**Background**

Fabrication and mould shops move heavy weldments, dies and machine parts between bays where rails can't be laid and a forklift is too small. They need a trackless battery transfer cart: a low, flat, self-propelled deck, guided by one person walking beside it. We expect to build 60 a year to order.

**Goals**

- Carry 5 t, spread over the deck, with its centre up to 150 mm off the middle across and 300 mm along.
- Take loads of 3.1 x 1.8 m on a flat top no higher than 680 mm.
- Travel lengthwise and sideways, and turn on the spot.
- Travel at 12 to 20 m/min, and stop from full speed within 100 mm when loaded.
- Climb and hold on a 5% ramp with full load.
- Work 4 hours on a charge.
- Let one fitter change battery cells from above, lifting no more than 20 kg by hand. A workshop hoist is available for covers.

**Constraints**

- Overall at most 4.0 m long and 2.3 m wide, to pass the shop doors. Empty mass at most 2,500 kg, for the customers' cranes.
- Concrete floors with steps and dips of 15 mm. The cart must keep its drive on them, empty or loaded. On the level, nothing but the tyres may come closer than 25 mm to the floor.
- Indoors, 5 to 40 °C, with grinding dust.
- Existing chargers give 48 V and 40 A.
- Radio or pendant control; emergency stop to ISO 13850, with a button at each end; obstacle detection at both ends.
- Works cost at most €30,000.
- The maker is a steel fabrication and machining shop. It has no machine large enough to take a finished frame, and it can't mould rubber or plastics.

## Design

**What the floor and the load ask of each wheel**

I take the empty cart as 2,350 kg, so loaded it weighs 7,350 × 9.81 = 72 kN. On a 5% ramp, with 2.5% for rolling, it needs 72 × 0.075 = 5.4 kN of pull. An off-centre load matters more than the average: I allow 200 mm across and 400 mm along, and estimate about 30 kN on the worst tyre and 10 kN on the lightest driven one.

**Two driven corners instead of four**

Steered wheels let the cart move sideways and turn on the spot. Four steer-drive units would do it, but they double the motors, reducers and slewing rings, which are the dearest things on the cart. Two units can share the pull: 5.4 / 2 × 0.125 m = 340 N m each. So the cost aim settles it: two drives on one diagonal and two castors on the other.

The drives stand 485 mm from the centre line and 1,100 mm from mid-length. They turn 90° for sideways travel and atan(1100/485) = 66° to spin. The steering range is 110° each way.

**Keeping the driven wheels down**

Four wheels on a stiff frame rock on an uneven floor, and a driven wheel may hang. A rocking axle would cure that, but its pivot leaves the deck on three points. With the load 200 mm across and 400 along, the loaded cart's centre lies 136 mm across and 272 along, and the line from the pivot to a drive wheel passes only 46 mm further out. I spring each wheel instead, on four guide pins with a coil spring round each.

The drive springs are softer and more preloaded: 4 × 101 N/mm, shortened 15 mm, gives 6.1 kN on the empty cart. The castors have 4 × 160 N/mm, shortened 5 mm. A 15 mm step under one wheel takes 15 / (2/404 + 2/640) = 1.9 kN off each wheel of the other diagonal, so the drives keep 4.2 kN through their springs besides their own weight. A 5 t load sinks the cart 49,000 / 2,088 = 23 mm of the 30 mm to the bump stop.

**A drive line that swings inside the skirt**

Motor, reducer and wheel lie on one axis. A 1,500 rpm motor through 81:1 turns a 250 mm wheel at 18.5 rpm, or 14.5 m/min. Each wheel has 680 N m rated and 1,300 peak.

The wheel's size comes from the floor. The fork cheeks and reducer are 190 mm across, so they clear the floor by 30 mm; a 230 mm wheel would leave 20. The line reaches 443 mm out from the wheel's middle, and its end screws pass the skirt with about 15 mm to spare.

The live axle is 42CrMo4. With 30 kN on the wheel and bearings 87 mm each side, the moment is 15 × 0.087 = 1.3 kN m, or about 71 MPa at the 60 mm seat with its keyway. The 38 mm neck behind the spline sees 120 MPa in shear at peak torque. Two taper roller bearings carry the axle, and one shim under the cap on the inner cheek sets their play. The wheel core is sand-cast ductile iron with drafted hollows. As the shop can't mould treads, bought press-on tyres go on knurled rims.

**Turning a loaded wheel at standstill**

The tread touches over 112 mm, so scrubbing it round takes about 0.6 × 30 kN × 28 mm = 0.5 kN m. A 200 N m planetary reducer and a 19:95 gear pair give 900 N m after losses, at 3,000 / 100 / 5 = 6 rpm. The crossed roller ring is rated 135 kN static. Limit switches trip at 112°, and steel posts meet at 117°.

**A frame that nobody has to machine**

Every fit lies within pieces that suit the shop's machines. Each wheel unit hangs under its own 35 mm top plate, and four M16 screws in 18 mm holes hold it to a 20 mm pad in the frame. The weldment can be a few millimetres out.

Each long beam is two 200 x 70 channels welded toe to toe. With 5 t at mid-length, each beam sees 12.3 kN × 1.1 m = 13.5 kN m: 52 MPa and 1 mm of sag. A single channel would see 105 MPa and, being open, would twist under wheels that hang to one side of it.

At 60 carts a year no press tool pays. The body is laser-cut plate, folded sheet and sawn stock in S235. S355 serves the drive pads, lifting bars, forks and suspension plates.

**Four hours, and cells that come out singly**

Climbing without a break takes 5.4 kN × 0.24 m/s = 1.3 kW at the wheels, about 2.1 kW from the battery with 65% efficiency and the controls, or 8.4 kWh in 4 h. Twenty-four 2 V, 250 Ah lead-acid cells hold 12 kWh. Lithium would be lighter but dearer, and the mass limit has room, so the cost aim decides for lead-acid.

The cells weigh 15 kg each and stand in a folded tray under a flush hatch. The hatch weighs about 30 kg, so it is tapped for an eye bolt. Four acetal bars hold the cells down.

**Stopping, and the way of the cables**

A 16 N m spring-applied brake on each motor gives 16 × 81 = 1,296 N m at the wheel; the ramp asks 225. Allowing 70 ms for the brakes to bite, the cart travels 17 mm, then about 10 mm at 2.8 m/s², if the tyres grip.

Both stop buttons and the hand control's stop feed a two-channel safety relay. It drops the main contactor, the drives' torque and the brakes.

Controls sit in a drawer on the right side, on full-extension slides. Every lead plugs into its rear wall and loops in a trough behind it. Cables pass the frame in grommets and reach each drive unit's motors through the bore of its slewing ring. Seals on axles and swivels, and sealed connectors, keep grinding dust out of bearings and plugs; the steering gears and the dry guide pins run in the open, where grit wears them, so a cover for the gears and wipers for the pins have to be designed. Vents over the motor drives would let dust into the drawer, so its lid is closed and lies on a foam seal, with a lip behind the switch panel for its front edge. At the rear corners a plain fold would leave slots of some 6 mm; there the walls meet and are welded shut, and sealant fills the small reliefs below. The drives' heat in the closed drawer has to be tested at 40 °C.

**Building and servicing it**

The body is welded upside down on its deck and painted. Drive units and castors are built on the bench, then bolted in from below. The cart is turned over for drawer, lamps and sensors. The empty tray is bolted up, and the cells go in through the hatch. For a new drive tyre, the cheeks unscrew from below and the wheel drops out with them.

**Check against the brief**

- Payload 5 t, off centre: met by calculation on a level floor. The worst tyre has about 30 kN against 31.4 for a castor and 32.4 for a drive at this speed, which is little margin, and a 15 mm step adds 2 to 3 kN. The brief's smaller offsets take some 3 kN off again. That leaves under 5% on a step, by an estimate, so the tyre loads have to be worked out exactly, and stronger tyres chosen if need be. An off-centre load can put its corner on the bump stop. To be tested with 6.25 t.
- Load area and height: met; 3.5 x 2.0 m with 200 mm corner cuts, 600 mm high.
- Overall size: met; 3,524 mm over the sensor hoods, 2,000 mm wide before the side edges are added.
- Mass: to be weighed with the side edges and the lower guards; 2,350 kg is specified and the pieces add up to about that without them, which leaves them 150.
- Lengthwise, sideways, on the spot: met; 90° and 66° lie within the steering's 110°.
- Speed: met; 14.5 m/min.
- Stopping: about 30 mm; to be tested.
- Ramp: met; 340 N m needed against 680, and 225 to hold against 1,296.
- Four hours: met by calculation; level driving takes 0.8 kW, or 3.2 kWh, and a cold, aged battery drawn down by 80% still gives 12 × 0.8 × 0.8 × 0.8 = 6 kWh.
- Floor steps: the drives stay loaded, by calculation; climbing a 15 mm step with 5 t isn't shown, and is to be tested. A castor with 19 kN asks 19 × 53 / 85 = 12 kN of push, over the drives' rated 11, while a drive climbs beside it. Peak torque and grip must be checked for both together, and larger castor wheels fitted if they fall short. Floor clearance: met with new tyres; 30 mm on the level. Squash, wear and the deck's lean, which lowers the reducer by up to 2 mm, have 5 mm between them before a tyre must be changed.
- Cell change: met; 15 kg by hand.
- Charger: met by calculation; the 48 V, 40 A socket suits it. A 40 A fuse behind it would have no margin: hours of charging ask for 40 / 0.8 = 50 A, and the closed drawer's heat for about a tenth more. So it is 60 A, on leads as thick as the traction drives'.
- Radio or pendant control: met; a receiver and a pendant socket are fitted. The hand controls themselves aren't drawn.
- Grinding dust and 5 to 40 °C: to be tested, above all the drives' heat in the closed drawer at 40 °C.
- Emergency stop and obstacle detection: fitted at both ends; the stop circuit is to be assessed to ISO 13850. One sensor in the middle of a 2 m wide end can miss someone at its corner, so more sensors or a pressure-sensitive edge are needed there.
- Cost: not costed; the sum against €30,000 is due before release. Two drives, lead-acid cells and stock sections serve it.

Three more weak spots can hurt someone, and the first two aren't cured yet. The motors swing at toe height, so feet must stay out from under the rim. A toe guard of 5 mm plate hangs from it all round, 80 mm off the floor. It can't go much lower: the worst load sinks a corner 37 mm, squash and wear take 5, and the foot of the ramp rises 32 under the cart's end. With 5 t in the middle the gap is 57 mm, but a shoe some 60 mm high at the toe still goes under the empty cart, and the motors swing 45 mm behind the guard's face. So this need is missed. A lower guard that rides with each drive unit has to be worked out, and tried with a safety shoe. Landing a load also brings the toe guard down on a shoe left under it, to 80 - 37 - 5 = 38 mm off the floor at the worst corner, so everyone must keep clear of the rim meanwhile. And the guard hides the screws that release the brakes for towing: slots for their key, long enough for the deck's sinking, have to be cut in it opposite the motors. Obstacle sensors watch only the ends, so the operator watches the leading side in sideways travel. Both long sides need pressure-sensitive edges in the stop circuit, standing out past the deck by more than the stopping distance; the width limit leaves 150 mm a side. This need is missed too: how far the edges yield, their monitoring relay and leads, and their place under the drawer, whose panel comes out 237 mm off the floor, have to be worked out. About 2 t set on a long edge alone would tip the cart, so loads are landed from the middle outward. Fixed feet of 25 mm plate, welded between long beam and skirt near the ends of both long sides, catch it. They end 70 mm off the floor, as 37 mm of sinking, 5 of squash and wear and 25 of clearance make 67. Even the whole loaded cart on one foot is 72,000 / (80 × 25) = 36 MPa. The deck leans about 6° before a foot meets the floor; whether a load then stays put is to be tested.

The model that follows still lacks the lower guards at the drive units, the key slots in the toe guard, the side edges, the wider detection at the ends, the steering gears' covers and the guide pins' wipers. We won't release it for building until all of them are in.

design.py (build123d, millimetres) builds the pieces and their assembly, and ends with product, the parts list, where each made piece names the folder of its shop programs. Its other words: bodies: what moves as one, the first standing still; joins: how the copies of a body hold; joints: a tree, each at 0 in the pose drawn; stops: copies that meet at the end of a range; couples: gears, screws, belts and cables; rolls: how it runs on the floor; springs: their two ends; cables: drawn only; order: each copy with the way it comes from, and how far; show: about six seconds of the product at work; along: threaded on before the wire is fixed; carries: the load of its use; yearly: how many are made in a year; spec: the ratings, loads, sizes and flows of such a product; drives: what moves each axis; tools: tool points with their payload. Part 1 of 5:

FILE: design.py
"""Trackless 5 t battery transfer cart: a welded body on two steer-drive units and two castors, all four sprung."""

import math

from build123d import *


# Deck and hatch
DECK_L, DECK_W, DECK_H, DECK_T = 3500, 2000, 600, 8
CORNER = 200  # legs of the four corner cuts
UNDER_DECK = DECK_H - DECK_T
HATCH_W, HATCH_L, HATCH_X, HATCH_Y = 484, 830, -462, -435
HATCH_GAP, HATCH_R, HATCH_THREAD = 2, 5, 8  # the tapped hole in the middle takes an eye bolt
PRY_W, PRY_DEPTH, PRY_IN = 16, 6, 30  # notches for a bar, near the hatch's corners
STIFFENER_L, STIFFENER_H, STIFFENERS = 440, 35, 6  # flats under the hatch, one over each inner row of cells

# Skirt, with one square tube as its lip and one as its rim
SKIRT_INSET, SKIRT_T, SKIRT_R = 50, 5, 6
RIM_Z = 195
TOE_Z, TOE_INSET = 80, 25  # the toe guard under the rim, clear of the corner tubes' vents
SKIRT_H = UNDER_DECK - RIM_Z
TUBE, TUBE_WALL, TUBE_R = 40, 3, 4
MITRE = 22.5
VENT = 5  # under each corner tube
BEAD_L, BEAD_LEG, BEAD_PITCH, BEADS = 100, 6, 195, {"front": 7, "left": 15, "right": 15, "stop corner": 1, "plain corner": 1}  # stitch welds on the rim
WINDOW_Y, WINDOW_W, WINDOW_H, WINDOW_R = 1130, 200, 112, 8  # lifting windows, right under the lip
WINDOW_Z = UNDER_DECK - TUBE - WINDOW_H / 2
LIFT_BAR_D, LIFT_BAR_GAP = 22, 1
POCKET_W, POCKET_H, POCKET_PLATE_T = 226, 145, 15  # behind each window

# Fittings on the skirt; the far end repeats the near one
LAMP_X, LAMP_Z, LAMP_SCREWS = 627, 380, 104
LAMP_W, LAMP_H, LAMP_BASE_T, LAMP_EAR = 55, 96, 4, 12
LENS_W, LENS_H, LENS_RISE, LENS_SHOULDER = 49, 90, 34, 20
LENS_FRONT, FLUTE_PITCH, FLUTE_R, FLUTE_DEPTH = 48, 8, 8, 0.6  # a fluted front between two sloping facets
LEAD_HOLE = 10  # behind each lamp and sensor
HOOD_W, HOOD_H, HOOD_DEPTH, HOOD_SPAN, HOOD_TOP = 72, 62, 62, 108, 510
HOOD_SCREWS, HOOD_SCREW_Z = (93, 38), 477
SENSOR_W, SENSOR_H, SENSOR_DEPTH, SENSOR_X, SENSOR_Z = 26, 54, 50, -7, 475
SENSOR_BACK, BRACKET_SCREWS, BRACKET_SCREW_AT = 4, 40, 42  # the sensor is screwed by its side to an angle bracket
SENSOR_SCREWS = 38  # into the bracket, from inside the skirt
STOP_Z, STOP_HEAD, STOP_RISE = 398, 40, 30
GUARD_D, GUARD_H, GUARD_WALL = 72, 38, 3
PANEL_HOLE, PANEL_THREAD = 22.3, 22  # IEC 60947-5-1 mounting hole
METER_Y, METER_Z, METER_BEZEL, METER_CUT = 385, 430, (58, 30), (52, 24)
LABEL, LABEL_RISE, HOOD_LABEL_AT = (40, 20), 54, 44
WARNING, WARNING_Y, WARNING_Z = (130, 85), -1205, 330  # on the right side
TAPE_W, FILM_T = 100, 0.5

# Frame under the deck
BEAM_H, BEAM_FLANGE, BEAM_T, BEAM_L = 200, 70, 7, 3000  # two channels toe to toe make a long beam
BEAM_IN = 725
BEAM_MID, BEAM_OUT, UNDER_BEAM = BEAM_IN + BEAM_FLANGE, BEAM_IN + 2 * BEAM_FLANGE, UNDER_DECK - BEAM_H
CROSS_H, CROSS_FLANGE, CROSS_T = 160, 65, 8
UNDER_CROSS = UNDER_DECK - CROSS_H
AXLE_Y, BAY = 1100, 460  # each row of wheels stands in a bay between two cross beams
BAY_IN, BAY_OUT, MID_WEB = AXLE_Y - BAY / 2, AXLE_Y + BAY / 2, 25
RIB_T, RIB_H, RIB_X, END_RIB_X = 8, 100, 196, 500
SIDE_FOOT_Y, SIDE_FOOT_T, SIDE_FOOT_Z = 1450, 25, 70  # they catch the cart when a load on its edge tips it
GUSSETS_Y, GUSSET_FOOT, GUSSET_REACH, GUSSET_RISE = (-650, 0, 850), 40, 100, 120  # on the right side; clear of the traction motor's sweep
LEDGE, LEDGE_T, LEDGE_NOTCH = 36, 8, (36, 18)  # the strips that carry the hatch, notched for the battery's clamp bars and their screws
BATTERY_BAY = BAY_IN + MID_WEB - 2 * CROSS_FLANGE
BATTERY_Y = (MID_WEB - BAY_IN) / 2
PAD_T, PAD_HOLE, PAD_SLOT = 20, 300, 140  # the cables come down through slot and hole
GROMMET_HOLE, GROMMET_BORE, GROMMET_D, GROMMET_LIP = 40, 32, 48, 3
WAY_Z, WAY_X, WAY_SPREAD = 550, 140, 35  # cable ways through beams and ribs
RIB_WAY_Y = (540, 640)
SPLITTER, SPLITTER_Y, SPLITTER_SCREWS, SPLITTER_PORTS = (130, 50, 30), 1590, 112, (-36, -12, 12, 36)

# Wheels: the drives stand on one diagonal and the castors on the other
DRIVE_X, DRIVE_D, DRIVE_W = 485, 250, 120
CASTOR_X, CASTOR_D = 590, 200
CASTOR_W, TRAIL = 120, 80
TREAD_T, TREAD_EDGE, BAND_T, KNURL = 20, 4, 4, 0.2
AXIS_Z = DRIVE_D / 2
HUB_D, CORE_RIM, CORE_WEB, CORE_DRAFT, CORE_FILLET = 100, 15, 24, 2, 8
LEAD_IN, SLEEVE_EDGE = 1, 0.5
TIGHT = 0.03  # interference of bearings and keys: m6 on shafts, N7 in housings, P9 in keyways
PRESS, PIN_PRESS = 0.09, 0.06  # interference of tyres and kingpins, and of guide pins

# Live axle in two taper roller bearings 30210, face to face: the cones are pressed against shoulders and the cups slide
AXLE_D, TAPER_OD, TAPER_T, TAPER_CONE, TAPER_CUP, TAPER_RACE = 50, 90, 21.75, 20, 17, (73.5, 83.2)
WHEEL_SEAT, SEAL_D, SEAL_W, SEAL_LEAD_IN = 60, 70, 10, 1.5
SPIGOT_BORE, SPIGOT_L, SPIGOT_PLAY = 81, 7, 0.08  # the spigots of cap and reducer bear on the cups' backs, clear of the cages
SHIM_T = 1  # under the cap, picked for 0.05 of end play
CHEEK_IN, CHEEK_T, CHEEK_W, CHEEK_TOP = DRIVE_W / 2 + 5, 40, 190, 290
CHEEK_OUT, CHEEK_MID = CHEEK_IN + CHEEK_T, CHEEK_IN + CHEEK_T / 2
CUP_BACK = CHEEK_OUT - SPIGOT_L
CONE_BACK = CUP_BACK - TAPER_T
KEY_W, KEY_H, KEY_L, KEY_SINK, KEY_HUB = 18, 11, 100, 7, 4.4  # DIN 6885 A, in the wheel
SPLINE_MODULE, SPLINE_TEETH, SPLINE_L, NECK_D, NECK_L = 2, 22, 19, 38, 17  # in the reducer's hub; the hob runs out over the neck
CHEEK_EAR_W, CHEEK_EAR_H, CHEEK_EAR_R = 262, 32, 8  # screwed from below, so that the wheel drops out with its cheeks
CHEEK_SCREW_Y, CHEEK_DOWEL_Y, DOWEL_D, DOWEL_L = 115, 52, 10, 30
DOWEL_SLIP_D = 10.05  # the dowels, ISO 2338 m6, are pressed into the cheeks and slide into the turntable
NOTCH_W, NOTCH_H, NOTCH_R = 50, 34, 10  # cable way under the turntable
SHELF_L, SHELF_T, SHELF_TONGUE, TIE_SLOT, TIE_SLOTS = 120, 3, 28, (10, 4), (70, 56)  # the cables are tied to it, clear of the tyre
CAP_D, CAP_T, CAP_PCD = 130, 10, 112
CORD, CORD_SEAT = 2, 2.7  # O-ring in a three-cornered seat

# Traction reducer, motor, brake and encoder, in line on the wheel's axis
GEARBOX_D, GEARBOX_FLANGE_T, GEARBOX_BODY, GEARBOX_PCD = 190, 48, 156, 172
GEARBOX_HUB_L, GEARBOX_GEARS_L, GEARBOX_ADAPTER_L = 30, 74, 14  # splined hub, two-stage cycloidal gear set, motor flange
GEARBOX_L = GEARBOX_HUB_L + GEARBOX_GEARS_L + GEARBOX_ADAPTER_L
MOTOR_D, MOTOR_L, MOTOR_FLANGE, MOTOR_FLANGE_T, MOTOR_PCD, MOTOR_SPIGOT = 124, 130, 130, 12, 145, 110
MOTOR_SHAFT, MOTOR_SHAFT_L, BRAKE_SHAFT, ENCODER_SHAFT, ENCODER_FLAT = 22, 34, 20, 10, 4
MOTOR_BOX_AT, MOTOR_BOX_TOP = 70, 86  # terminal box
BRAKE_D, BRAKE_L, BRAKE_PCD, BRAKE_FLANGE, BRAKE_DISC, BRAKE_PLATE, BRAKE_HUB = 128, 57.4, 112, 9, 9, 7, 34
RELEASE_PCD, RELEASE_HOLE, RELEASE_L = 84, 12, 38  # two screws, reached through the cover, draw the brake's plate back for towing
ENCODER_D, ENCODER_L, ENCODER_PCD = 58, 19, 70
COVER_D, COVER_BORE, COVER_L, COVER_LAP, COVER_PLATE_T = 140, 130, 90, 10, 4  # over brake and encoder, bedded in sealant
COVER_PCD, COVER_SCREWS, COVER_LUG, COVER_LUG_L = 152, 6, 14, 20
SOCKET_D, SOCKET_L, SOCKET_AT, SOCKET_LEAN = 12, 39, 78, 14  # for brake and encoder, on top of the cover
MOTOR_AT = CHEEK_OUT + GEARBOX_L
BRAKE_AT = MOTOR_AT + MOTOR_L
ENCODER_AT = BRAKE_AT + BRAKE_L
COVER_AT = BRAKE_AT - COVER_LAP
DRIVE_RATIO = 81

# Steering
TABLE_T, TABLE_BORE, TABLE_R, TABLE_SWING = 20, 110, 20, 221  # its nose swings inside the guide pins' washers
TABLE_SKIM, TABLE_LAND, TABLE_SEAT_D, TABLE_FIXTURE = 1, 100, 170, (60, 240)  # faced below for cheeks and reducer, beside a raw land, and on top for the ring seat
TABLE_Z = CHEEK_TOP - TABLE_SKIM
TABLE_TOP = TABLE_Z + TABLE_T
SEAT_D, SEAT_T, SEAT_BORE, SEAT_SPIGOT = 166, 5, 96, 5  # it centres the slewing ring on the turntable
SLEW_D, SLEW_OD, SLEW_H, SLEW_RACE, SLEW_PCD_IN, SLEW_PCD_OUT, SLEW_SCREWS = 115, 240, 28, 178, 139, 217, 12
SLEW_Z = TABLE_TOP - TABLE_SKIM + SEAT_T
MODULE, GEAR_TEETH, PINION_TEETH, BACKLASH = 3, 95, 19, 0.15
PINION_X = MODULE * (GEAR_TEETH + PINION_TEETH) / 2
GEAR_H, GEAR_FLANGE, GEAR_BORE, GEAR_SPIGOT_D, GEAR_SPIGOT_H = 38, 12, 184, 196, 5
GEAR_SEAT_D, GEAR_SEAT_H = 296, 2  # faced into the sprung plate after its bushes are welded in
PINION_H, PINION_HUB_D, PINION_HUB_H, PINION_BORE, PINION_RECESS_D, PINION_RECESS_H = 40, 40, 6, 25, 36, 9
PINION_KEY_W, PINION_KEY_HUB, PINION_RISE = 8, 3.3, 18
SHROUD_W, SHROUD_L, SHROUD_H, SHROUD_SPAN, SHROUD_SCREWS = 76, 64, 39, 120, 100  # a guard round the pinion, which ends 4 short of the gear
STEER_BOX_D, STEER_BOX_L, STEER_BOX_PCD, STEER_BOX_SPIGOT, STEER_RATIO = 90, 105, 100, 60, 100
SERVO_FLANGE, SERVO_FLANGE_T, SERVO_D, SERVO_L, SERVO_PCD, SERVO_SPIGOT, SERVO_SHAFT = 80, 8, 76, 120, 90, 70, 19
SERVO_PLUG_AT, SERVO_PLUG_OUT = 70, 56
STEER_RANGE, STEER_TRIP, STEER_STOP = 110, 112, 117  # the controller's limit, the switches and the hard stop
PEG_D, PEG_L, PEG_R = 28, 35, 165  # two stop posts on the turntable strike a third under the sprung plate
PEG_ANGLE = math.degrees(math.asin(PEG_D / 2 / PEG_R))
STRIKER_ANGLE = 180 - STEER_STOP - 2 * PEG_ANGLE
SWITCH_D, SWITCH_L, SWITCH_OUT = 12, 60, 5  # set by its thread, 2 over the posts

# Suspension: each of the four wheels hangs under a top plate of its own, on four guide pins with a spring round each
SPRUNG_W, SPRUNG_T, SPRUNG_R, PIN_SPAN, DRIVE_BOLTS, KEY_HOLE = 440, 30, 40, 354, (390, 224), 26
SPRUNG_Z = SLEW_Z + SLEW_H + GEAR_FLANGE - GEAR_SEAT_H
SPRING_Z = SPRUNG_Z + SPRUNG_T
DRIVE_DROOP, CASTOR_DROOP, BUMP = 12, 4, 30  # from the empty cart's height; 5 t sinks it 23
SPRING_BORE, SPRING_FITTED = 64, 110
DRIVE_SPRING = (11, 3.5, 125)  # wire, active coils and free length; 101 N/mm each: 6.1 kN on a wheel, 15 with 5 t, 18 at the stop
CASTOR_SPRING = (12, 3, 115)  # 160 N/mm each: 3.2 kN on a wheel, 18 with 5 t, 22 at the stop
TOP_Z, TOP_T = SPRING_Z + SPRING_FITTED, 35
BUSH_BORE, BUSH_SEAT, BUSH_D, BUSH_FOOT, BUSH_PLAY = 44, 56, 60, 8, 0.1  # the foot stands out under the plate, for its weld
BUSH_L = BUSH_FOOT + SPRUNG_T + SPRING_FITTED - BUMP
LINER_D, LINER_L = 40, 40  # a dry PTFE bush in each end, ISO 3547
PIN_PLAY, PIN_SEAT, PIN_HEAD_D, PIN_HEAD_H, PIN_HEAD_ROOM, PIN_WASHER_D = 0.1, 42, 48, 4, 50, 52
PIN_L, CASTOR_PIN_L = BUMP + BUSH_L + DRIVE_DROOP, BUMP + BUSH_L + CASTOR_DROOP
FIXTURE_HOLE, FIXTURE_IN = 9, 20  # the plates are screwed down by these for boring

# Castor
LEG_IN, LEG_T, LEG_R = 65, 15, 34
CROWN_Z, CROWN_T, CROWN_FRONT, CROWN_BACK = 215, 40, 62, TRAIL + 6
KINGPIN_D, THRUST_OD, THRUST_T, THRUST_CONE, THRUST_CUP, THRUST_RACE = 60, 110, 23.75, 22, 19, (90.8, 100.9)  # taper roller bearing 30212
THRUST_SEAL_D, THRUST_SEAL_W, THRUST_SPACER_L, THRUST_SPACER_EDGE = 90, 12, 16, 2  # the seal under it runs on a spacer
KINGPIN_SEAT, KINGPIN_HEAD_D, KINGPIN_HEAD_H, KINGPIN_WAIST, KINGPIN_CUP_Z = 64, 78, 8, 56, 345
NUT_D, NUT_H, NUT_PITCH, NUT_THREAD_L, RELIEF_W, RELIEF_D = 70, 12, 1.5, 15, 3, 47.5  # locknut M50 x 1.5
CROWN_TOP, CROWN_BORE = CROWN_Z + CROWN_T, KINGPIN_SEAT - PRESS
THRUST_Z, CAGE_ROOM = CROWN_TOP + THRUST_SPACER_L + THRUST_T, (98, 6)  # the back of its cup, and the recess over its cage
CASTOR_PLATE, CASTOR_PLATE_Z, CASTOR_RECESS, CASTOR_PINS = (250, 330), 381, 3, (160, 240)
CASTOR_TOP, CASTOR_TOP_Z, CASTOR_BOLTS, CASTOR_HOLE = (250, 430), CASTOR_PLATE_Z + SPRUNG_T + SPRING_FITTED, (160, 390), 140
CASTOR_PAD_W = 2 * (BEAM_IN - CASTOR_X)
HOUSING_D, HOUSING_BORE, HOUSING_PCD, HOUSING_SCREWS, HOUSING_Z, NIPPLE_Z = 130, 82, 110, 6, CROWN_TOP + 2, 320
HOUSING_TOP, CUP_SEAT = CASTOR_PLATE_Z + CASTOR_RECESS, TAPER_OD - TIGHT
BALL_D, BALL_OD, BALL_W, BALL_SHOULDER = 40, 90, 23, 80  # ball bearings 6308
SLEEVE_D, SLEEVE_SPIGOT, SLEEVE_COLLAR = 50, 20, 8  # spigots and collar keep the sleeves in line for the axle
CASTOR_AXLE_D, AXLE_HEAD_D, AXLE_HEAD_H, AXLE_PLAY, LEG_PLAY = 30, 44, 8, 0.03, 0.2

# Battery: the empty tray is bolted up from below. The cells go in and out through the hatch; foam pads wedge them and four bars hold them down
CELL, CELL_COLUMNS, CELL_ROWS = (146, 93, 345), 3, 8
CELL_PITCH_X, LINK_PITCH = CELL[:2]
POST_X, POST_D, POST_H = (CELL_PITCH_X - LINK_PITCH) / 2, 22, 8
LINK_W, LINK_T, LUG_L, LUG_D, LUG_Z = 22, 3, 34, 13, 6
COVER_WALL, COVER_PLAY, COVER_BARB, COVER_SKIRT = 1.5, 0.3, 0.5, 2  # covers over every link and lug
CUBE_FUSE = (22, 22, 10)  # on the plus post
TRAY_T, TRAY_R, TRAY_W, TRAY_Z, TRAY_FLANGE, TRAY_BOLT_PITCH = 4, 5, 456, 165, 64, 160
TRAY_L, TRAY_H, TRAY_SIDE = BATTERY_BAY - 1, UNDER_CROSS - TRAY_Z, TRAY_T + CELL[2]
TRAY_GAP, TRAY_RELIEF, TRAY_RELIEF_R = 0.3, TRAY_R + 2 * TRAY_T, 3  # the walls meet edge to edge, over a rounded relief that drains each corner
TRAY_BOLT_IN = 32  # from the tip of a cross beam's flange
TRAY_HOLE, TRAY_WASHER = 20, (13, 35, 5)  # each bolt floats 4 all round, for the welded frame's tolerance; DIN 6340 M12
TRAY_RAIL_L, TRAY_RAIL_W, TRAY_RAIL_T = 620, 20, 12  # a flat on each side wall, tapped for the bars
PACKING, PACKING_Z = (360, 100, 8), 170
CLAMP_L, CLAMP_T, CLAMP_H, CLAMP_SCREWS, CLAMP_NOTCH = 480, 20, 34, 462, (32, 22)  # it bridges the link from row to row
CLAMP_WASHER = (6.4, 18, 1.6)  # ISO 7093 M6
PLUG_L, PLUG_W, PLUG_T, PLUG_NOSE, PLUG_POLES, PLUG_SCREWS = 80, 56, 27, 27, 24, 28
PLUG_TONGUE = (8, 44, 6)
PLUG_PLATE, PLUG_PLATE_T, PLUG_PLATE_SCREWS, PLUG_PLATE_EDGE, PLUG_AT = (80, 88), 5, 56, 12, 46  # on the rear bar, right under the hatch
CLAMPS_Y = [(2 * k + 1 - CELL_ROWS / 2) * LINK_PITCH for k in range(CELL_ROWS // 2)]
BATTERY_WAY, LEAD_SAG = (BATTERY_Y + CLAMPS_Y[-1] + PLUG_AT, WAY_Z - 20), 70  # the cart's leads pass the rib, and hang slack behind it
POST_Z = TRAY_Z + TRAY_SIDE + POST_H

# Control drawer in the right side
SHEET_T, SHEET_R = 2, 2
LID_SEAL_T = 2  # foam of 3, as pressed
DRAWER_W, DRAWER_DEPTH, DRAWER_H, DRAWER_Y, DRAWER_Z, DRAWER_PLAY, DRAWER_FLANGE = 740, 600, 136, 416, 245, 2, 20
DRAWER_X = DECK_W / 2 - SKIRT_INSET - DRAWER_DEPTH  # its rear wall
PANEL_W, PANEL_H, PANEL_T, PANEL_SCREWS = 840, 160, 3, (812, 100)
PANEL_Z = RIM_Z + TUBE + 2 + PANEL_H / 2
HANDLE_D, HANDLE_RISE, HANDLE_SCREWS = 10, 45, (690, 100)
LID_SCREWS = (DRAWER_DEPTH - 140, DRAWER_W - DRAWER_FLANGE - 2 * SHEET_T)  # all four come out past the deck's edge
SLIDE_L, SLIDE_H, SLIDE_W, SLIDE_T, SLIDE_Z, SLIDE_SCREWS = 600, 53, 19, 2, 25, (-260, 0, 260)
RAIL, RAIL_T, RAIL_DROP, STRAP_W = 60, 5, 8, 120  # the angles that carry the slides
LOOP_X, LOOP_H, TROUGH_LAP = -150, 136, 25  # a loop in each cable rolls along a lane of the trough as the drawer comes out
DIVIDER, DIVIDERS = (460, 150), (-350, -246, -152, -61, 38, 144, 242, 350)
CONNECTOR_Z, CONNECTOR_IN = 34, 12
POWER, SIGNAL = (32, 38, 60), (16, 20, 45)  # thread, across flats, and length with the plug in
EAR, FOOT_T = 12, 2
CLINCH, CLINCH_SHANK, STANDOFF_D = {4: (5.4, 7.9, 2)}, 0.9, 4.2  # self-clinching nuts (hole, body, height) and standoffs M3
UNITS = {  # length, width and height; the middle from the rear wall and from the drawer's middle
    "traction B": (170, 105, 52, 180, -296), "steering B": (150, 85, 45, 170, -197), "fuse": (130, 40, 45, 160, -126),
    "minus": (130, 36, 45, 160, -80), "strip": (110, 80, 45, 150, -12), "steering A": (150, 85, 45, 170, 190),
    "traction A": (170, 105, 52, 180, 296), "contactor": (80, 110, 62, 380, -280), "aux": (80, 36, 45, 380, -185), "plus": (130, 36, 45, 375, -126),
    "converter": (140, 98, 38, 375, -30), "safety": (100, 45, 70, 375, 65), "plc": (110, 100, 62, 375, 165),
    "receiver": (130, 85, 50, 375, 290), "precharge": (60, 50, 30, 490, -195),
}
BOARD, BOARD_T, BOARD_R, BOARD_HOLES, BOARD_AT, STANDOFF_H = (80, 100), 1.6, 3, (70, 90), (150, 88), 10
CHANNEL_PITCH, TERMINAL_IN, SUPPLY_AT, INPUTS_AT, STOP_LOOP_AT = 20, 8, -25, 15, 33  # four outputs along the board's rear edge, the rest along its front
CONNECTORS = {  # size, and place from the drawer's middle
    **{f"{lead} {side}": (size, UNITS[f"{unit} {side}"][4] + shift) for side in "AB" for lead, unit, size, shift in (
        ("traction", "traction", POWER, -22), ("encoder", "traction", SIGNAL, 22),
        ("steering", "steering", POWER, -20), ("limits", "steering", SIGNAL, 20))},
    "plus": (POWER, UNITS["fuse"][4]), "minus": (POWER, UNITS["minus"][4]),
    **{lead: (SIGNAL, UNITS["strip"][4] + shift) for lead, shift in (("front", -30), ("meter", 0), ("rear", 30))},
    "brake B": (SIGNAL, BOARD_AT[1] - 1.5 * CHANNEL_PITCH), "brake A": (SIGNAL, BOARD_AT[1] + 1.5 * CHANNEL_PITCH),
}
CONTROLS = {"isolator": -270, "charge": -180, "key": -110, "selector": -45, "reset": 20, "lamp": 85, "horn": 150, "pendant": 215, "aerial": 280}
CONTROL_DEPTH = 44

# Screws: pitch, clearance hole, and the head and key of ISO 4762. Screws of the running gear are set with thread locker.
PITCH = {3: 0.5, 4: 0.7, 5: 0.8, 6: 1, 8: 1.25, 10: 1.5, 12: 1.75, 16: 2}
CLEAR = {3: 3.4, 4: 4.5, 5: 5.5, 6: 6.6, 8: 9, 10: 11, 12: 13.5, 16: 18}
CAP_HEAD = {3: (5.5, 2.5), 4: (7, 3), 6: (10, 5), 8: (13, 6), 10: (16, 8), 12: (18, 10), 16: (24, 14)}
COUNTERBORE = {8: (15, 8.5), 10: (18, 10.5), 12: (20, 12.5)}
HEXAGON = {8: (13, 5.3), 12: (18, 7.5)}
TAP_DEPTH = {6: 16, 8: 18, 10: 22}  # blind threads; the drill goes three pitches further
SUNK_HEAD, END_WASHER_T = 2.24, 8  # the head of ISO 10642, in diameters

ON_BASE = (Align.CENTER, Align.CENTER, Align.MIN)
UNDER_BASE = (Align.CENTER, Align.CENTER, Align.MAX)
HALF_TURN = Rot(0, 0, 180)
FLIP = Rot(180, 0, 0)
ON_EDGE = Rot(-90, 0, 0)
ALONG_Y = Plane((0, 0, 0), (0, 1, 0), (1, 0, 0)).location  # x runs along the cart, y up, z to the right
FACES = {  # the middle of each of the deck's edges, its turn and its length
    "front": (0, -DECK_L / 2, 0, DECK_W - 2 * CORNER),
    "left": (-DECK_W / 2, 0, -90, DECK_L - 2 * CORNER),
    "right": (DECK_W / 2, 0, 90, DECK_L - 2 * CORNER),
    "stop corner": ((CORNER - DECK_W) / 2, (CORNER - DECK_L) / 2, -45, CORNER * math.sqrt(2)),
    "plain corner": ((DECK_W - CORNER) / 2, (CORNER - DECK_L) / 2, 45, CORNER * math.sqrt(2)),
}
SKIRT_INNER = SKIRT_INSET + SKIRT_T
SIDE_ROOM = DECK_W / 2 - SKIRT_INNER - BEAM_OUT  # between a long beam and the skirt


def face(name, along=0, high=0, inset=SKIRT_INSET):
    """A place on one side of the body: x runs along it, y up, z outward."""
    x, y, turn, _ = FACES[name]
    return Location((x, y, 0), (0, 0, turn)) * Location((along, inset, high), (90, 0, 0))


def face_length(name, inset):
    return FACES[name][3] - 2 * inset * math.tan(math.radians(MITRE))


def polar(radius, angle):
    return radius * math.cos(math.radians(angle)), radius * math.sin(math.radians(angle))


def ring(diameter, count, start=0):
    return [polar(diameter / 2, start + 360 * k / count) for k in range(count)]


def grid(width, length, x=0, y=0):
    return [(x + i * width / 2, y + j * length / 2) for i in (-1, 1) for j in (-1, 1)]


def turned(*corners):
    """The half section of a round piece from (diameter, z) corners; a third number chamfers that corner."""
    spots, points = [Vector(c[0] / 2, c[1]) for c in corners], []
    for k, corner in enumerate(corners):
        near = (spots[k - 1], spots[(k + 1) % len(spots)])
        points += [spots[k] + (n - spots[k]).normalized() * corner[2] for n in near] if len(corner) > 2 else [spots[k]]
    with BuildSketch(Plane.XZ) as section:
        Polygon(*points, align=None)
    return section.sketch


def folded(plane, points, thickness, radius):
    """The section of a folded sheet, from the corners of its middle line."""
    with BuildSketch(plane) as section:
        with BuildLine():
            FilletPolyline(*points, radius=radius + thickness / 2)
        trace(line_width=thickness)
    return section.sketch


def blind_thread(size):
    """The half section of a tapped blind hole that runs down from z = 0."""
    depth, core = TAP_DEPTH[size], size - PITCH[size]
    floor = depth + 3 * PITCH[size]
    return turned((0, 0), (size, 0), (size, -depth), (core, -depth), (core, -floor), (0, -floor - 0.18 * core))


def make_tapped_hole(size):
    with BuildPart() as hole:
        revolve(blind_thread(size), Axis.Z)
    return hole.part


def gear_outline(teeth, module=MODULE, backlash=BACKLASH, dedendum=1.25, addendum=1):
    """Involute teeth of 20 degrees, with one tooth on +x."""
    pitch, pressure = module * teeth / 2, math.radians(20)
    base, root, tip = pitch * math.cos(pressure), pitch - dedendum * module, pitch + addendum * module

    def half(radius):
        lean = math.acos(min(1, base / radius))
        return math.degrees((math.pi * module / 2 - backlash) / (2 * pitch) + math.tan(pressure) - pressure - math.tan(lean) + lean)

    start, step = max(base, root), 360 / teeth
    flank = (start, (start + 2 * pitch) / 3, pitch, (pitch + tip) / 2, tip)
    with BuildSketch() as outline:
        with BuildLine():
            for middle in (step * k for k in range(teeth)):
                for side in (-1, 1):
                    points = [polar(r, middle + side * half(r)) for r in flank]
                    ThreePointArc(*points[:3])
                    ThreePointArc(*points[2:])
                    if start > root:
                        Line(polar(root, middle + side * half(start)), points[0])
                ThreePointArc(polar(tip, middle - half(tip)), polar(tip, middle), polar(tip, middle + half(tip)))
                ThreePointArc(polar(root, middle + half(start)), polar(root, middle + step / 2), polar(root, middle + step - half(start)))
        make_face()
    return outline.sketch


# The welded body

LAMP_HOLES = [(side * LAMP_X, LAMP_Z + end * LAMP_SCREWS / 2) for side in (-1, 1) for end in (-1, 1)]
HOOD_HOLES = grid(*HOOD_SCREWS, y=HOOD_SCREW_Z)
SENSOR_HOLES = [(SENSOR_X, SENSOR_Z + end * SENSOR_SCREWS / 2) for end in (-1, 1)]
LEAD_HOLES = [(-LAMP_X, LAMP_Z), (LAMP_X, LAMP_Z), (SENSOR_X, SENSOR_Z)]
PANEL_HOLES = grid(*PANEL_SCREWS, DRAWER_Y, PANEL_Z)
CROSS_WAYS = [(side * x, UNDER_CROSS + CROSS_H / 2 - WAY_Z, 0) for side in (-1, 1) for x in (WAY_X, DRIVE_X - WAY_SPREAD, DRIVE_X + WAY_SPREAD)]
TRAY_BOLTS_X = [HATCH_X + k * TRAY_BOLT_PITCH for k in (-1, 0, 1)]
CROSS_BOLTS = [(side * x, CROSS_H / 2, CROSS_FLANGE - TRAY_BOLT_IN) for side in (-1, 1) for x in TRAY_BOLTS_X]
SPLITTER_HOLES = [(SPLITTER_Y + end * SPLITTER_SCREWS / 2, WAY_Z) for end in (-1, 1)]
PIN_HOLES, DRIVE_HOLES = grid(PIN_SPAN, PIN_SPAN), grid(*DRIVE_BOLTS)
CASTOR_PIN_HOLES, CASTOR_HOLES = grid(*CASTOR_PINS), grid(*CASTOR_BOLTS)
DRIVE_PAD_W = 2 * (BEAM_IN - DRIVE_X)
RAIL_L = SLIDE_L + 2
SLIDE_X = DRAWER_DEPTH - SKIRT_T - RAIL_L / 2  # the middle of slides and rails, from the drawer's rear wall
RAIL_HOLES = [(x, 0, RAIL_DROP + SLIDE_Z) for x in SLIDE_SCREWS]
STRAP_L = UNDER_BEAM - DRAWER_Z + RAIL_DROP
RAIL_Y = DRAWER_W / 2 + SLIDE_W + RAIL_T
TROUGH_X, TROUGH_Z = RIB_T / 2 - RIB_X, DRAWER_Z - RAIL_DROP - SHEET_T
TROUGH_L, TROUGH_W, TROUGH_H = DRAWER_X + 40 - TROUGH_X, DRAWER_W + 20, UNDER_DECK - RIB_H + TROUGH_LAP - TROUGH_Z


def make_deck():
    with BuildPart() as deck:
        with BuildSketch() as plan:
            Rectangle(DECK_W, DECK_L)
            chamfer(plan.vertices(), CORNER)
            with Locations((HATCH_X, HATCH_Y)):
                RectangleRounded(HATCH_W, HATCH_L, HATCH_R, mode=Mode.SUBTRACT)
        extrude(amount=DECK_T)
    return deck.part


def make_hatch():
    with BuildPart() as hatch:
        with BuildSketch():
            RectangleRounded(HATCH_W - 2 * HATCH_GAP, HATCH_L - 2 * HATCH_GAP, HATCH_R - HATCH_GAP)
            with Locations(*grid(HATCH_W - 2 * PRY_IN, HATCH_L - 2 * HATCH_GAP)):
                RectangleRounded(PRY_W, 2 * PRY_DEPTH, 3, mode=Mode.SUBTRACT)
        extrude(amount=DECK_T)
        Hole(HATCH_THREAD / 2)
    return hatch.part


def plate(length, width, thickness):
    with BuildPart() as flat:
        with BuildSketch():
            Rectangle(length, width)
        extrude(amount=thickness)
    return flat.part


def make_hatch_stiffener():
    return plate(STIFFENER_L, STIFFENER_H, RIB_T)


def side_skirt_outline():
    with BuildSketch() as outline:
        with Locations((0, RIM_Z + SKIRT_H / 2)):
            Rectangle(face_length("left", SKIRT_INNER), SKIRT_H)
        with Locations((-WINDOW_Y, WINDOW_Z), (WINDOW_Y, WINDOW_Z)):
            RectangleRounded(WINDOW_W, WINDOW_H, WINDOW_R, mode=Mode.SUBTRACT)
    return outline.sketch


def make_left_skirt():
    with BuildPart() as skirt:
        extrude(side_skirt_outline(), -SKIRT_T)
        with BuildSketch():
            with Locations((-METER_Y, METER_Z)):
                Rectangle(*METER_CUT)
        extrude(amount=-SKIRT_T, mode=Mode.SUBTRACT)
    return skirt.part


def make_right_skirt():
    with BuildPart() as skirt:
        extrude(side_skirt_outline(), -SKIRT_T)
        with BuildSketch():  # the drawer's opening
            with Locations((DRAWER_Y, DRAWER_Z - 2 * DRAWER_PLAY)):
                RectangleRounded(DRAWER_W + 2 * SLIDE_W, DRAWER_H + 7 * DRAWER_PLAY, 3, align=(Align.CENTER, Align.MIN))
        extrude(amount=-SKIRT_T, mode=Mode.SUBTRACT)
        with Locations(*PANEL_HOLES):
            Hole(5 / 2)
    return skirt.part


def make_end_skirt():
    """An end face with both corner faces folded from it."""
    half = face_length("front", SKIRT_INSET + SKIRT_T / 2) / 2
    wing = (face_length("stop corner", SKIRT_INSET + SKIRT_T / 2) + face_length("stop corner", SKIRT_INNER)) / 2
    out, back = polar(wing, 2 * MITRE)
    middle_line = [(-half - out, -SKIRT_T / 2 - back), (-half, -SKIRT_T / 2), (half, -SKIRT_T / 2), (half + out, -SKIRT_T / 2 - back)]
    with BuildPart() as skirt:
        extrude(folded(Plane.XZ.offset(-RIM_Z), middle_line, SKIRT_T, SKIRT_R), SKIRT_H, dir=(0, 1, 0))
        with Locations(*LAMP_HOLES, *HOOD_HOLES):
            Hole(4 / 2, SKIRT_T)
        with Locations(*SENSOR_HOLES):
            Hole(CLEAR[4] / 2, SKIRT_T)
        with Locations(*LEAD_HOLES):
            Hole(LEAD_HOLE / 2, SKIRT_T)
        with Locations(face("front").inverse() * face("stop corner", high=STOP_Z)):
            Hole(PANEL_HOLE / 2, 2 * SKIRT_T)
    return skirt.part


def tube_length(name):
    return face_length(name, SKIRT_INSET - TUBE / 2)


def mitred_tube(name):
    """Along x, with its long face toward -y."""
    with BuildPart() as tube:
        with BuildSketch(Plane.YZ):
            RectangleRounded(TUBE, TUBE, TUBE_R)
            RectangleRounded(TUBE - 2 * TUBE_WALL, TUBE - 2 * TUBE_WALL, TUBE_R - TUBE_WALL, mode=Mode.SUBTRACT)
        extrude(amount=tube_length(name) / 2 + TUBE, both=True)
        for end in (-1, 1):
            x, y = polar(1, MITRE)
            split(bisect_by=Plane((end * tube_length(name) / 2, 0, 0), z_dir=(end * x, y, 0)), keep=Keep.BOTTOM)
    return tube.part


def make_side_tube():
    return mitred_tube("left")


def make_end_tube():
    return mitred_tube("front")


def make_corner_tube():
    with BuildPart() as tube:
        add(mitred_tube("stop corner"))
        with Locations((0, 0, -TUBE / 2)):
            Hole(VENT / 2, 2 * TUBE_WALL)
    return tube.part


def toe_guard(name):
    return plate(face_length(name, TOE_INSET), RIM_Z - TOE_Z, SKIRT_T)


def make_side_toe_guard():
    return toe_guard("left")


def make_end_toe_guard():
    return toe_guard("front")


def make_corner_toe_guard():
    return toe_guard("stop corner")


def make_weld_bead():
    """A stitch along x, in the groove between the skirt on z = 0 and the rounded top edge of a tube on y = 0."""
    groove = [(-TUBE_R + y, TUBE_R - z) for y, z in (polar(TUBE_R, angle) for angle in (0, 45, 90))]
    with BuildPart() as bead:
        with BuildSketch(Plane.YZ):
            with BuildLine():
                ThreePointArc(*groove)
                Polyline(groove[2], (BEAD_LEG, 0))
                SagittaArc((BEAD_LEG, 0), (0, BEAD_LEG + 2), -1)
                Polyline((0, BEAD_LEG + 2), groove[0])
            make_face()
        extrude(amount=BEAD_L / 2, both=True)
        with BuildSketch(Plane.XY):  # it runs out at both ends
            with Locations((0, BEAD_LEG - TUBE_R)):
                SlotOverall(BEAD_L, 2 * BEAD_LEG)
        extrude(amount=2 * BEAD_LEG, mode=Mode.INTERSECT)
    return bead.part


def channel_section(height, flange, wall):
    """Across x, with its back on z = 0 and its flanges toward +z."""
    with BuildSketch(Plane.YZ) as section:
        Rectangle(height, flange, align=(Align.CENTER, Align.MIN))
        with Locations((0, wall)):
            Rectangle(height - 2 * wall, flange, align=(Align.CENTER, Align.MIN), mode=Mode.SUBTRACT)
    return section.sketch


def make_long_channel():
    with BuildPart() as channel:
        extrude(channel_section(BEAM_H, BEAM_FLANGE, BEAM_T), BEAM_L / 2, both=True)
    return channel.part


def make_beam_cap():
    return plate(2 * BEAM_FLANGE, BEAM_H, SKIRT_T)


def make_cross_beam():
    with BuildPart() as beam:
        extrude(channel_section(CROSS_H, CROSS_FLANGE, CROSS_T), BEAM_IN, both=True)
        with Locations(*CROSS_WAYS):
            Hole(GROMMET_HOLE / 2)
        with Locations(*[Location(point, (-90, 0, 0)) for point in CROSS_BOLTS]):
            Hole(CLEAR[12] / 2, 2 * CROSS_T)
    return beam.part


def rib_outline(start, end, notched):
    """A rib between two places along the cart, notched for a cross beam's flange at the ends named."""
    with BuildSketch() as outline:
        with Locations((start, UNDER_DECK)):
            Rectangle(end - start, RIB_H, align=(Align.MIN, Align.MAX))
        with Locations(*[(at, UNDER_DECK) for at in notched]):
            Rectangle(2 * (CROSS_FLANGE - CROSS_T + 1), 2 * (CROSS_T + 1), mode=Mode.SUBTRACT)
    return outline.sketch


def make_front_rib():
    ends = (CROSS_T - BAY_IN, MID_WEB - CROSS_T)
    with BuildPart() as rib:
        extrude(rib_outline(*ends, ends), RIB_T)
        with Locations(BATTERY_WAY):
            Hole(GROMMET_HOLE / 2)
    return rib.part


def make_rear_rib():
    with BuildPart() as rib:
        extrude(rib_outline(MID_WEB, BAY_IN - CROSS_T, [BAY_IN - CROSS_T]), RIB_T)
        with Locations(*[(y, WAY_Z) for y in RIB_WAY_Y]):
            Hole(GROMMET_HOLE / 2)
    return rib.part


def make_end_rib():
    with BuildPart() as rib:
        extrude(rib_outline(BAY_OUT + CROSS_T, DECK_L / 2 - SKIRT_INNER, [BAY_OUT + CROSS_T]), RIB_T)
        with Locations(*SPLITTER_HOLES):
            Hole(4 / 2)
    return rib.part


def make_bay_rib():
    return plate(BAY, CROSS_H, RIB_T)


def make_gusset():
    """From the long beam's outer face (x = 0) and underside to the skirt."""
    top, foot = UNDER_BEAM + GUSSET_RISE, RIM_Z + 10
    with BuildPart() as gusset:
        with BuildSketch():
            Polygon((0, top), (0, UNDER_BEAM), (-GUSSET_REACH, UNDER_BEAM), (-GUSSET_REACH, UNDER_BEAM - 15),
                    (SIDE_ROOM - GUSSET_FOOT, foot), (SIDE_ROOM, foot), (SIDE_ROOM, top), align=None)
        extrude(amount=RIB_T)
    return gusset.part


def make_side_foot():
    """It fills the room between long beam and skirt, from the deck down."""
    return plate(SIDE_ROOM, UNDER_DECK - SIDE_FOOT_Z, SIDE_FOOT_T)


def pad_outline(width, pins):
    """It has room for the heads of a wheel's guide pins, which place the top plate."""
    with BuildSketch() as outline:
        Rectangle(width, BAY)
        with Locations(*pins):
            Circle(PIN_HEAD_ROOM / 2, mode=Mode.SUBTRACT)
    return outline.sketch


def make_drive_pad():
    with BuildPart() as pad:
        with BuildSketch():
            add(pad_outline(DRIVE_PAD_W, PIN_HOLES))
            Circle(PAD_HOLE / 2, mode=Mode.SUBTRACT)
            Rectangle(PAD_SLOT, BAY, align=(Align.CENTER, Align.MAX), mode=Mode.SUBTRACT)
        extrude(amount=PAD_T)
        with Locations(*DRIVE_HOLES):
            Hole(16 / 2)
    return pad.part


def make_castor_pad():
    with BuildPart() as pad:
        with BuildSketch():
            add(pad_outline(CASTOR_PAD_W, CASTOR_PIN_HOLES))
            Circle(CASTOR_HOLE / 2, mode=Mode.SUBTRACT)
        extrude(amount=PAD_T)
        with Locations(*CASTOR_HOLES):
            Hole(16 / 2)
    return pad.part


def make_lifting_pocket():
    """Its back lies on the long beam at z = 0, and its legs reach the skirt."""
    half = (POCKET_W - SKIRT_T) / 2
    with BuildPart() as pocket:
        section = folded(Plane.XZ, [(-half, SIDE_ROOM), (-half, SKIRT_T / 2), (half, SKIRT_T / 2), (half, SIDE_ROOM)], SKIRT_T, SKIRT_R)
        extrude(section, POCKET_H, dir=(0, 1, 0))
    return pocket.part


def make_pocket_plate():
    """The pocket's floor or roof."""
    return plate(POCKET_W, SIDE_ROOM, POCKET_PLATE_T)


def make_lifting_bar():
    with BuildPart() as bar:
        with BuildSketch():
            Circle(LIFT_BAR_D / 2)
        extrude(amount=POCKET_H)
    return bar.part


def angle_bar(length, leg, wall):
    """Along x, with its heel on the axis and its legs toward +y and +z."""
    with BuildPart() as bar:
        with BuildSketch(Plane.YZ):
            Rectangle(leg, wall, align=(Align.MIN, Align.MIN))
            Rectangle(wall, leg, align=(Align.MIN, Align.MIN))
        extrude(amount=length / 2, both=True)
    return bar.part


def make_hatch_ledge():
    """Its welded edge is x = 0."""
    with BuildPart() as ledge:
        with BuildSketch():
            Rectangle(LEDGE, BATTERY_BAY - 1, align=(Align.MIN, Align.CENTER))
            with Locations(*[(LEDGE, y) for y in CLAMPS_Y]):
                RectangleRounded(2 * LEDGE_NOTCH[1], LEDGE_NOTCH[0], 4, mode=Mode.SUBTRACT)
        extrude(amount=LEDGE_T)
    return ledge.part


def make_drawer_rail():
    with BuildPart() as rail:
        add(angle_bar(RAIL_L, RAIL, RAIL_T))
        with Locations(*[Location(point, (90, 0, 0)) for point in RAIL_HOLES]):
            Hole(4 / 2, 2 * RAIL_T)
    return rail.part


def make_rail_strap():
    return plate(STRAP_W, STRAP_L, RIB_T)


def make_cable_trough():
    """Its wall, on x = 0, hangs from a rib; its floor ends under the drawer's rails."""
    half = SHEET_T / 2
    with BuildPart() as trough:
        extrude(folded(Plane.XZ, [(half, TROUGH_H), (half, half), (TROUGH_L, half)], SHEET_T, SHEET_R), TROUGH_W / 2, both=True)
    return trough.part


def make_trough_divider():
    return plate(*DIVIDER, SHEET_T)


# Fittings on the skirt


def hood(width, height, depth, span, holes, screw):
    """A roof at y = 0 with two sides folded down, each with a foot folded outward on z = 0."""
    half, bend = (width - SHEET_T) / 2, SHEET_T + SHEET_R
    with BuildPart() as sheet:
        roof = folded(Plane.XY, [(-half, -height), (-half, -SHEET_T / 2), (half, -SHEET_T / 2), (half, -height)], SHEET_T, SHEET_R)
        extrude(roof, depth, dir=(0, 0, 1))
        with Locations((0, -bend, 0)):
            Box(span, height, bend + 1, align=(Align.CENTER, Align.MAX, Align.MIN), mode=Mode.SUBTRACT)
        for side in (-1, 1):
            foot = [(side * half, bend + 2), (side * half, SHEET_T / 2), (side * span / 2, SHEET_T / 2)]
            extrude(folded(Plane.XZ.offset(bend + SHEET_T), foot, SHEET_T, SHEET_R), height - bend - SHEET_T, dir=(0, -1, 0))
        with Locations(*holes):
            Hole(CLEAR[screw] / 2, 2 * SHEET_T)
    return sheet.part


SENSOR_HOOD = (HOOD_W, HOOD_H, HOOD_DEPTH, HOOD_SPAN, [(x, z - HOOD_TOP) for x, z in HOOD_HOLES], 4)


def make_sensor_hood():
    return hood(*SENSOR_HOOD)


BRACKET_HOLES = [Location((SENSOR_W / 2, end * BRACKET_SCREWS / 2, BRACKET_SCREW_AT), (0, 90, 0)) for end in (-1, 1)]
BRACKET_FOOT_HOLES = [(0, z - SENSOR_Z) for _, z in SENSOR_HOLES]


def make_sensor():
    with BuildPart() as sensor:
        with BuildSketch(Plane.XY.offset(SENSOR_BACK)):
            RectangleRounded(SENSOR_W, SENSOR_H, 3)
        extrude(amount=SENSOR_DEPTH - 2 - SENSOR_BACK)
        with Locations((0, SENSOR_H / 4, SENSOR_DEPTH - 2)):  # the receiver's window
            Cylinder(9, 2, align=ON_BASE)
        with Locations((0, 0, SENSOR_BACK)):  # the lead's socket
            Cylinder(LEAD_HOLE / 2 - 1, SENSOR_BACK + SKIRT_T + 8, align=UNDER_BASE)
        with Locations(*BRACKET_HOLES):
            Cylinder(4 / 2, 10, align=UNDER_BASE, mode=Mode.SUBTRACT)
    return sensor.part


def make_sensor_bracket():
    side, foot = (SENSOR_W + SHEET_T) / 2, SHEET_T / 2
    with BuildPart() as bracket:
        extrude(folded(Plane.XZ, [(-SENSOR_W / 2, foot), (side, foot), (side, SENSOR_DEPTH - 1)], SHEET_T, SHEET_R), SENSOR_H / 2, both=True)
        Hole(LEAD_HOLE / 2)
        with Locations(*BRACKET_FOOT_HOLES):
            Hole(4 / 2)
        with Locations(*BRACKET_HOLES):
            Hole(CLEAR[4] / 2)
    return bracket.part


def make_sensor_lens():
    with BuildPart() as lens:
        with BuildSketch(Plane.XY.offset(SENSOR_DEPTH - 2)):
            with Locations((0, -SENSOR_H / 4)):
                RectangleRounded(19, 21, 7)
        extrude(amount=2)
        fillet(lens.edges().group_by(Axis.Z)[-1], 1.2)
    return lens.part


def make_sensor_lamp():
    with BuildPart() as lamp:
        with BuildSketch(Plane.XZ.offset(SENSOR_H / 2)):
            with Locations((0, SENSOR_DEPTH - 7)):
                SlotOverall(14, 8)
        extrude(amount=3)
    return lamp.part


def make_lamp_base():
    ears = [(0, end * LAMP_SCREWS / 2) for end in (-1, 1)]
    with BuildPart() as base:
        with BuildSketch():
            SlotOverall(LAMP_H, LAMP_W, rotation=90)
            for end in (-1, 1):  # an ear that tapers from the oval's shoulders
                x, y = polar(LAMP_W / 2, 35)
                tip_x, tip_y = polar(LAMP_EAR / 2, 35)
                shoulder, tip = end * ((LAMP_H - LAMP_W) / 2 + y), end * (LAMP_SCREWS / 2 + tip_y)
                Polygon(*[(end * a, b) for a, b in ((-x, shoulder), (x, shoulder), (tip_x, tip), (-tip_x, tip))], align=None)
            with Locations(*ears):
                Circle(LAMP_EAR / 2)
        extrude(amount=LAMP_BASE_T)
        Cylinder(LEAD_HOLE / 2 - 1, SKIRT_T + 4, align=UNDER_BASE)  # the lead's sleeve
        with Locations(*ears):
            Hole(CLEAR[4] / 2)
    return base.part


def make_lamp_lens():
    top = LAMP_BASE_T + LENS_RISE
    with BuildPart() as lens:
        for rise, inset in ((0, 0), (LENS_SHOULDER, 2), (LENS_RISE, 10)):  # upright sides under a faceted crown
            with BuildSketch(Plane.XY.offset(LAMP_BASE_T + rise)):
                SlotOverall(LENS_H - 2 * inset, LENS_W - 2 * inset, rotation=90)
        loft(ruled=True)
        for end in (-1, 1):
            split(bisect_by=Plane((0, end * LENS_FRONT / 2, top), z_dir=(0, end * (LENS_RISE - LENS_SHOULDER), (LENS_H - LENS_FRONT) / 2)), keep=Keep.BOTTOM)
        with BuildSketch(Plane.XZ):
            with Locations(*[(k * FLUTE_PITCH, top + FLUTE_R - FLUTE_DEPTH) for k in (-1, 0, 1)]):
                Circle(FLUTE_R)
        extrude(amount=LENS_H / 2, both=True, mode=Mode.SUBTRACT)
        with BuildSketch(Plane.XY.offset(LAMP_BASE_T)):
            SlotOverall(LENS_H - 12, LENS_W - 12, rotation=90)
        extrude(amount=LENS_SHOULDER, mode=Mode.SUBTRACT)
    return lens.part

def make_stop_guard():
    with BuildPart() as guard:
        revolve(turned((PANEL_HOLE, 0), (GUARD_D, 0), (GUARD_D - 4, GUARD_H, 1), (GUARD_D - 4 - 2 * GUARD_WALL, GUARD_H),
                       (GUARD_D - 4 - 2 * GUARD_WALL, SHEET_T), (PANEL_HOLE, SHEET_T)), Axis.Z)
        with BuildSketch(Plane.YZ):  # both sides are open for the fingers that twist the head
            with Locations((-2, 14)):
                RectangleRounded(34, GUARD_H, 7, align=(Align.CENTER, Align.MIN))
        extrude(amount=GUARD_D, both=True, mode=Mode.SUBTRACT)
        with BuildSketch(Plane.XZ):  # and a notch parts the lower wing
            with Locations((0, 22)):
                RectangleRounded(26, GUARD_H, 6, align=(Align.CENTER, Align.MIN))
        extrude(amount=GUARD_D, mode=Mode.SUBTRACT)
    return guard.part


def panel_barrel(collar, rise, length=18):
    """The collar and M22 barrel of a panel fitting, whose seat is z = 0."""
    return turned((0, -length), (PANEL_THREAD, -length), (PANEL_THREAD, 0), (collar, 0), (collar, rise, 1), (0, rise))


def make_stop_body():
    with BuildPart() as body:
        revolve(panel_barrel(30, 10), Axis.Z)
    return body.part


def make_stop_head():
    with BuildPart() as head:
        revolve(turned((0, 10), (18, 10), (18, 16), (STOP_HEAD, 16), (STOP_HEAD, STOP_RISE), (0, STOP_RISE)), Axis.Z)
        fillet(head.edges().group_by(Axis.Z)[-1], 6)
    return head.part


def make_panel_nut():
    with BuildPart() as nut:
        with BuildSketch():
            RegularPolygon(28 / 2, 8, major_radius=False)
            Circle(PANEL_THREAD / 2, mode=Mode.SUBTRACT)
        extrude(amount=-6)
    return nut.part


def make_contact_block():
    """Two contacts with screw terminals, which clip over the end of an M22 barrel."""
    with BuildPart() as block:
        with BuildSketch(Plane.XY.offset(-14)):
            RectangleRounded(30, 38, 2)
        extrude(amount=14 - CONTROL_DEPTH)
        Cylinder(PANEL_THREAD / 2, 18, align=UNDER_BASE, mode=Mode.SUBTRACT)
        with Locations(*[(x, y, -CONTROL_DEPTH) for x, y in grid(14, 26)]):
            Hole(3, 2)
    return block.part


def make_meter():
    with BuildPart() as meter:
        with BuildSketch():
            RectangleRounded(*METER_BEZEL, 2)
        extrude(amount=4)
        Box(METER_CUT[0] - 0.4, METER_CUT[1] - 0.4, 30, align=UNDER_BASE)
        with Locations((0, 0, -SKIRT_T)):  # a spring catch at each end
            Box(METER_CUT[0] + 1.2, 8, 2, align=UNDER_BASE)
        with Locations((0, 0, 4)):
            Box(40, 15, 1, align=UNDER_BASE, mode=Mode.SUBTRACT)
    return meter.part


def make_meter_display():
    with BuildPart() as display:
        with Locations((0, 0, 3)):
            Box(40, 15, 0.8, align=ON_BASE)
    return display.part


def make_label():
    return plate(*LABEL, FILM_T)


def make_warning_plate():
    return plate(*WARNING, FILM_T)


def make_tape():
    return plate(TAPE_W, SKIRT_H - 2 * TUBE - 4, FILM_T)


def make_splitter():
    with BuildPart() as box:
        with BuildSketch():
            RectangleRounded(SPLITTER[0], SPLITTER[1], 5)
        extrude(amount=SPLITTER[2])
        with Locations(*[(y - SPLITTER_Y, 0, SPLITTER[2]) for y, _ in SPLITTER_HOLES]):
            CounterBoreHole(CLEAR[4] / 2, 4.5, SPLITTER[2] - 6)
        with Locations(*[Location((x, -SPLITTER[1] / 2, SPLITTER[2] / 2), (90, 0, 0)) for x in SPLITTER_PORTS]):
            Cylinder(7, 12, align=ON_BASE)
    return box.part


def make_grommet():
    wall = RIB_T / 2
    with BuildPart() as grommet:
        revolve(turned((GROMMET_BORE, -wall - GROMMET_LIP, 1), (GROMMET_D, -wall - GROMMET_LIP, 1), (GROMMET_D, -wall), (GROMMET_HOLE, -wall),
                       (GROMMET_HOLE, wall), (GROMMET_D, wall), (GROMMET_D, wall + GROMMET_LIP, 1), (GROMMET_BORE, wall + GROMMET_LIP, 1)), Axis.Z)
    return grommet.part


# The steer-drive unit

GEARBOX_HOLES = ring(GEARBOX_PCD, 8, 22.5)
CAP_HOLES = ring(CAP_PCD, 4, 45)
MOTOR_HOLES = ring(MOTOR_PCD, 4, 45)
BRAKE_HOLES = ring(BRAKE_PCD, 3, 30)
ENCODER_HOLES = ring(ENCODER_PCD, 2)
RELEASE_HOLES = ring(RELEASE_PCD, 2, 60)
COVER_HOLES = ring(COVER_PCD, COVER_SCREWS)
SOCKETS = [Rot(0, 0, side * SOCKET_LEAN) * Pos(0, COVER_D / 2, SOCKET_AT) * ON_EDGE for side in (-1, 1)]  # encoder and brake
CHEEK_SCREWS = grid(2 * CHEEK_MID, 2 * CHEEK_SCREW_Y)
CHEEK_DOWELS = grid(2 * CHEEK_MID, 2 * CHEEK_DOWEL_Y)
INNER_RING_HOLES = ring(SLEW_PCD_IN, SLEW_SCREWS)
OUTER_RING_HOLES = ring(SLEW_PCD_OUT, SLEW_SCREWS)
STEER_BOX_HOLES = ring(STEER_BOX_PCD, 4, 45)
SERVO_HOLES = ring(SERVO_PCD, 4, 45)
STRIKERS = [polar(PEG_R, side * STRIKER_ANGLE) for side in (-1, 1)]
SWITCHES = [polar(PEG_R, side * (STRIKER_ANGLE + PEG_ANGLE + STEER_TRIP)) for side in (-1, 1)]
STOP_PEG = (-PEG_R, 0)
SPLINE_START = CUP_BACK + NECK_L
SPLINE_END = SPLINE_START + SPLINE_L
SHROUD_HOLES = [(PINION_X, side * SHROUD_SCREWS / 2) for side in (-1, 1)]
PINION_GUARD = (SHROUD_W, SHROUD_L, SHROUD_H, SHROUD_SPAN, [(y, -SHROUD_W / 2) for _, y in SHROUD_HOLES], 6)
SHELF_HOLES = [(side * CHEEK_MID, 0) for side in (-1, 1)]
DOWEL_DEPTH = 18  # in a cheek


def tread(diameter, width):
    band = diameter - 2 * (TREAD_T - BAND_T)
    with BuildPart() as tyre:
        revolve(turned((band, -width / 2), (diameter, -width / 2, TREAD_EDGE), (diameter, width / 2, TREAD_EDGE), (band, width / 2)), Axis.Z)
    return tyre.part


def tyre_band(diameter, width):
    bore, outside = diameter - 2 * TREAD_T - PRESS, diameter - 2 * (TREAD_T - BAND_T)
    with BuildPart() as band:
        revolve(turned((bore, -width / 2, LEAD_IN), (outside, -width / 2), (outside, width / 2), (bore, width / 2, LEAD_IN)), Axis.Z)
    return band.part


def make_drive_band():
    return tyre_band(DRIVE_D, DRIVE_W)


def make_drive_tread():
    return tread(DRIVE_D, DRIVE_W)


def core_recess(side, stock=0):
    """The half section of the cast hollow between hub and rim; it runs on through the stock."""
    rim, draft = DRIVE_D - 2 * TREAD_T - 2 * CORE_RIM, 2 * CORE_DRAFT
    past = draft * stock / (DRIVE_W / 2 - CORE_WEB / 2)
    face_z, web_z = side * (DRIVE_W / 2 + stock), side * CORE_WEB / 2
    with BuildSketch(Plane.XZ) as recess:
        Polygon(*[(d / 2, z) for d, z in ((HUB_D - past, face_z), (HUB_D + draft, web_z), (rim - draft, web_z), (rim + past, face_z))], align=None)
        fillet(recess.vertices().filter_by(lambda v: abs(v.Y - web_z) < 0.01), CORE_FILLET)
    return recess.sketch


def make_drive_core():
    outside, half = DRIVE_D - 2 * TREAD_T, DRIVE_W / 2
    with BuildPart() as core:
        revolve(turned((WHEEL_SEAT, -half, LEAD_IN), (outside, -half, LEAD_IN), (outside, half, LEAD_IN), (WHEEL_SEAT, half, LEAD_IN)), Axis.Z)
        for side in (-1, 1):
            revolve(core_recess(side, 1), Axis.Z, mode=Mode.SUBTRACT)
        Box(WHEEL_SEAT / 2 + KEY_HUB, KEY_W, DRIVE_W, align=(Align.MIN, Align.CENTER, Align.CENTER), mode=Mode.SUBTRACT)
    return core.part
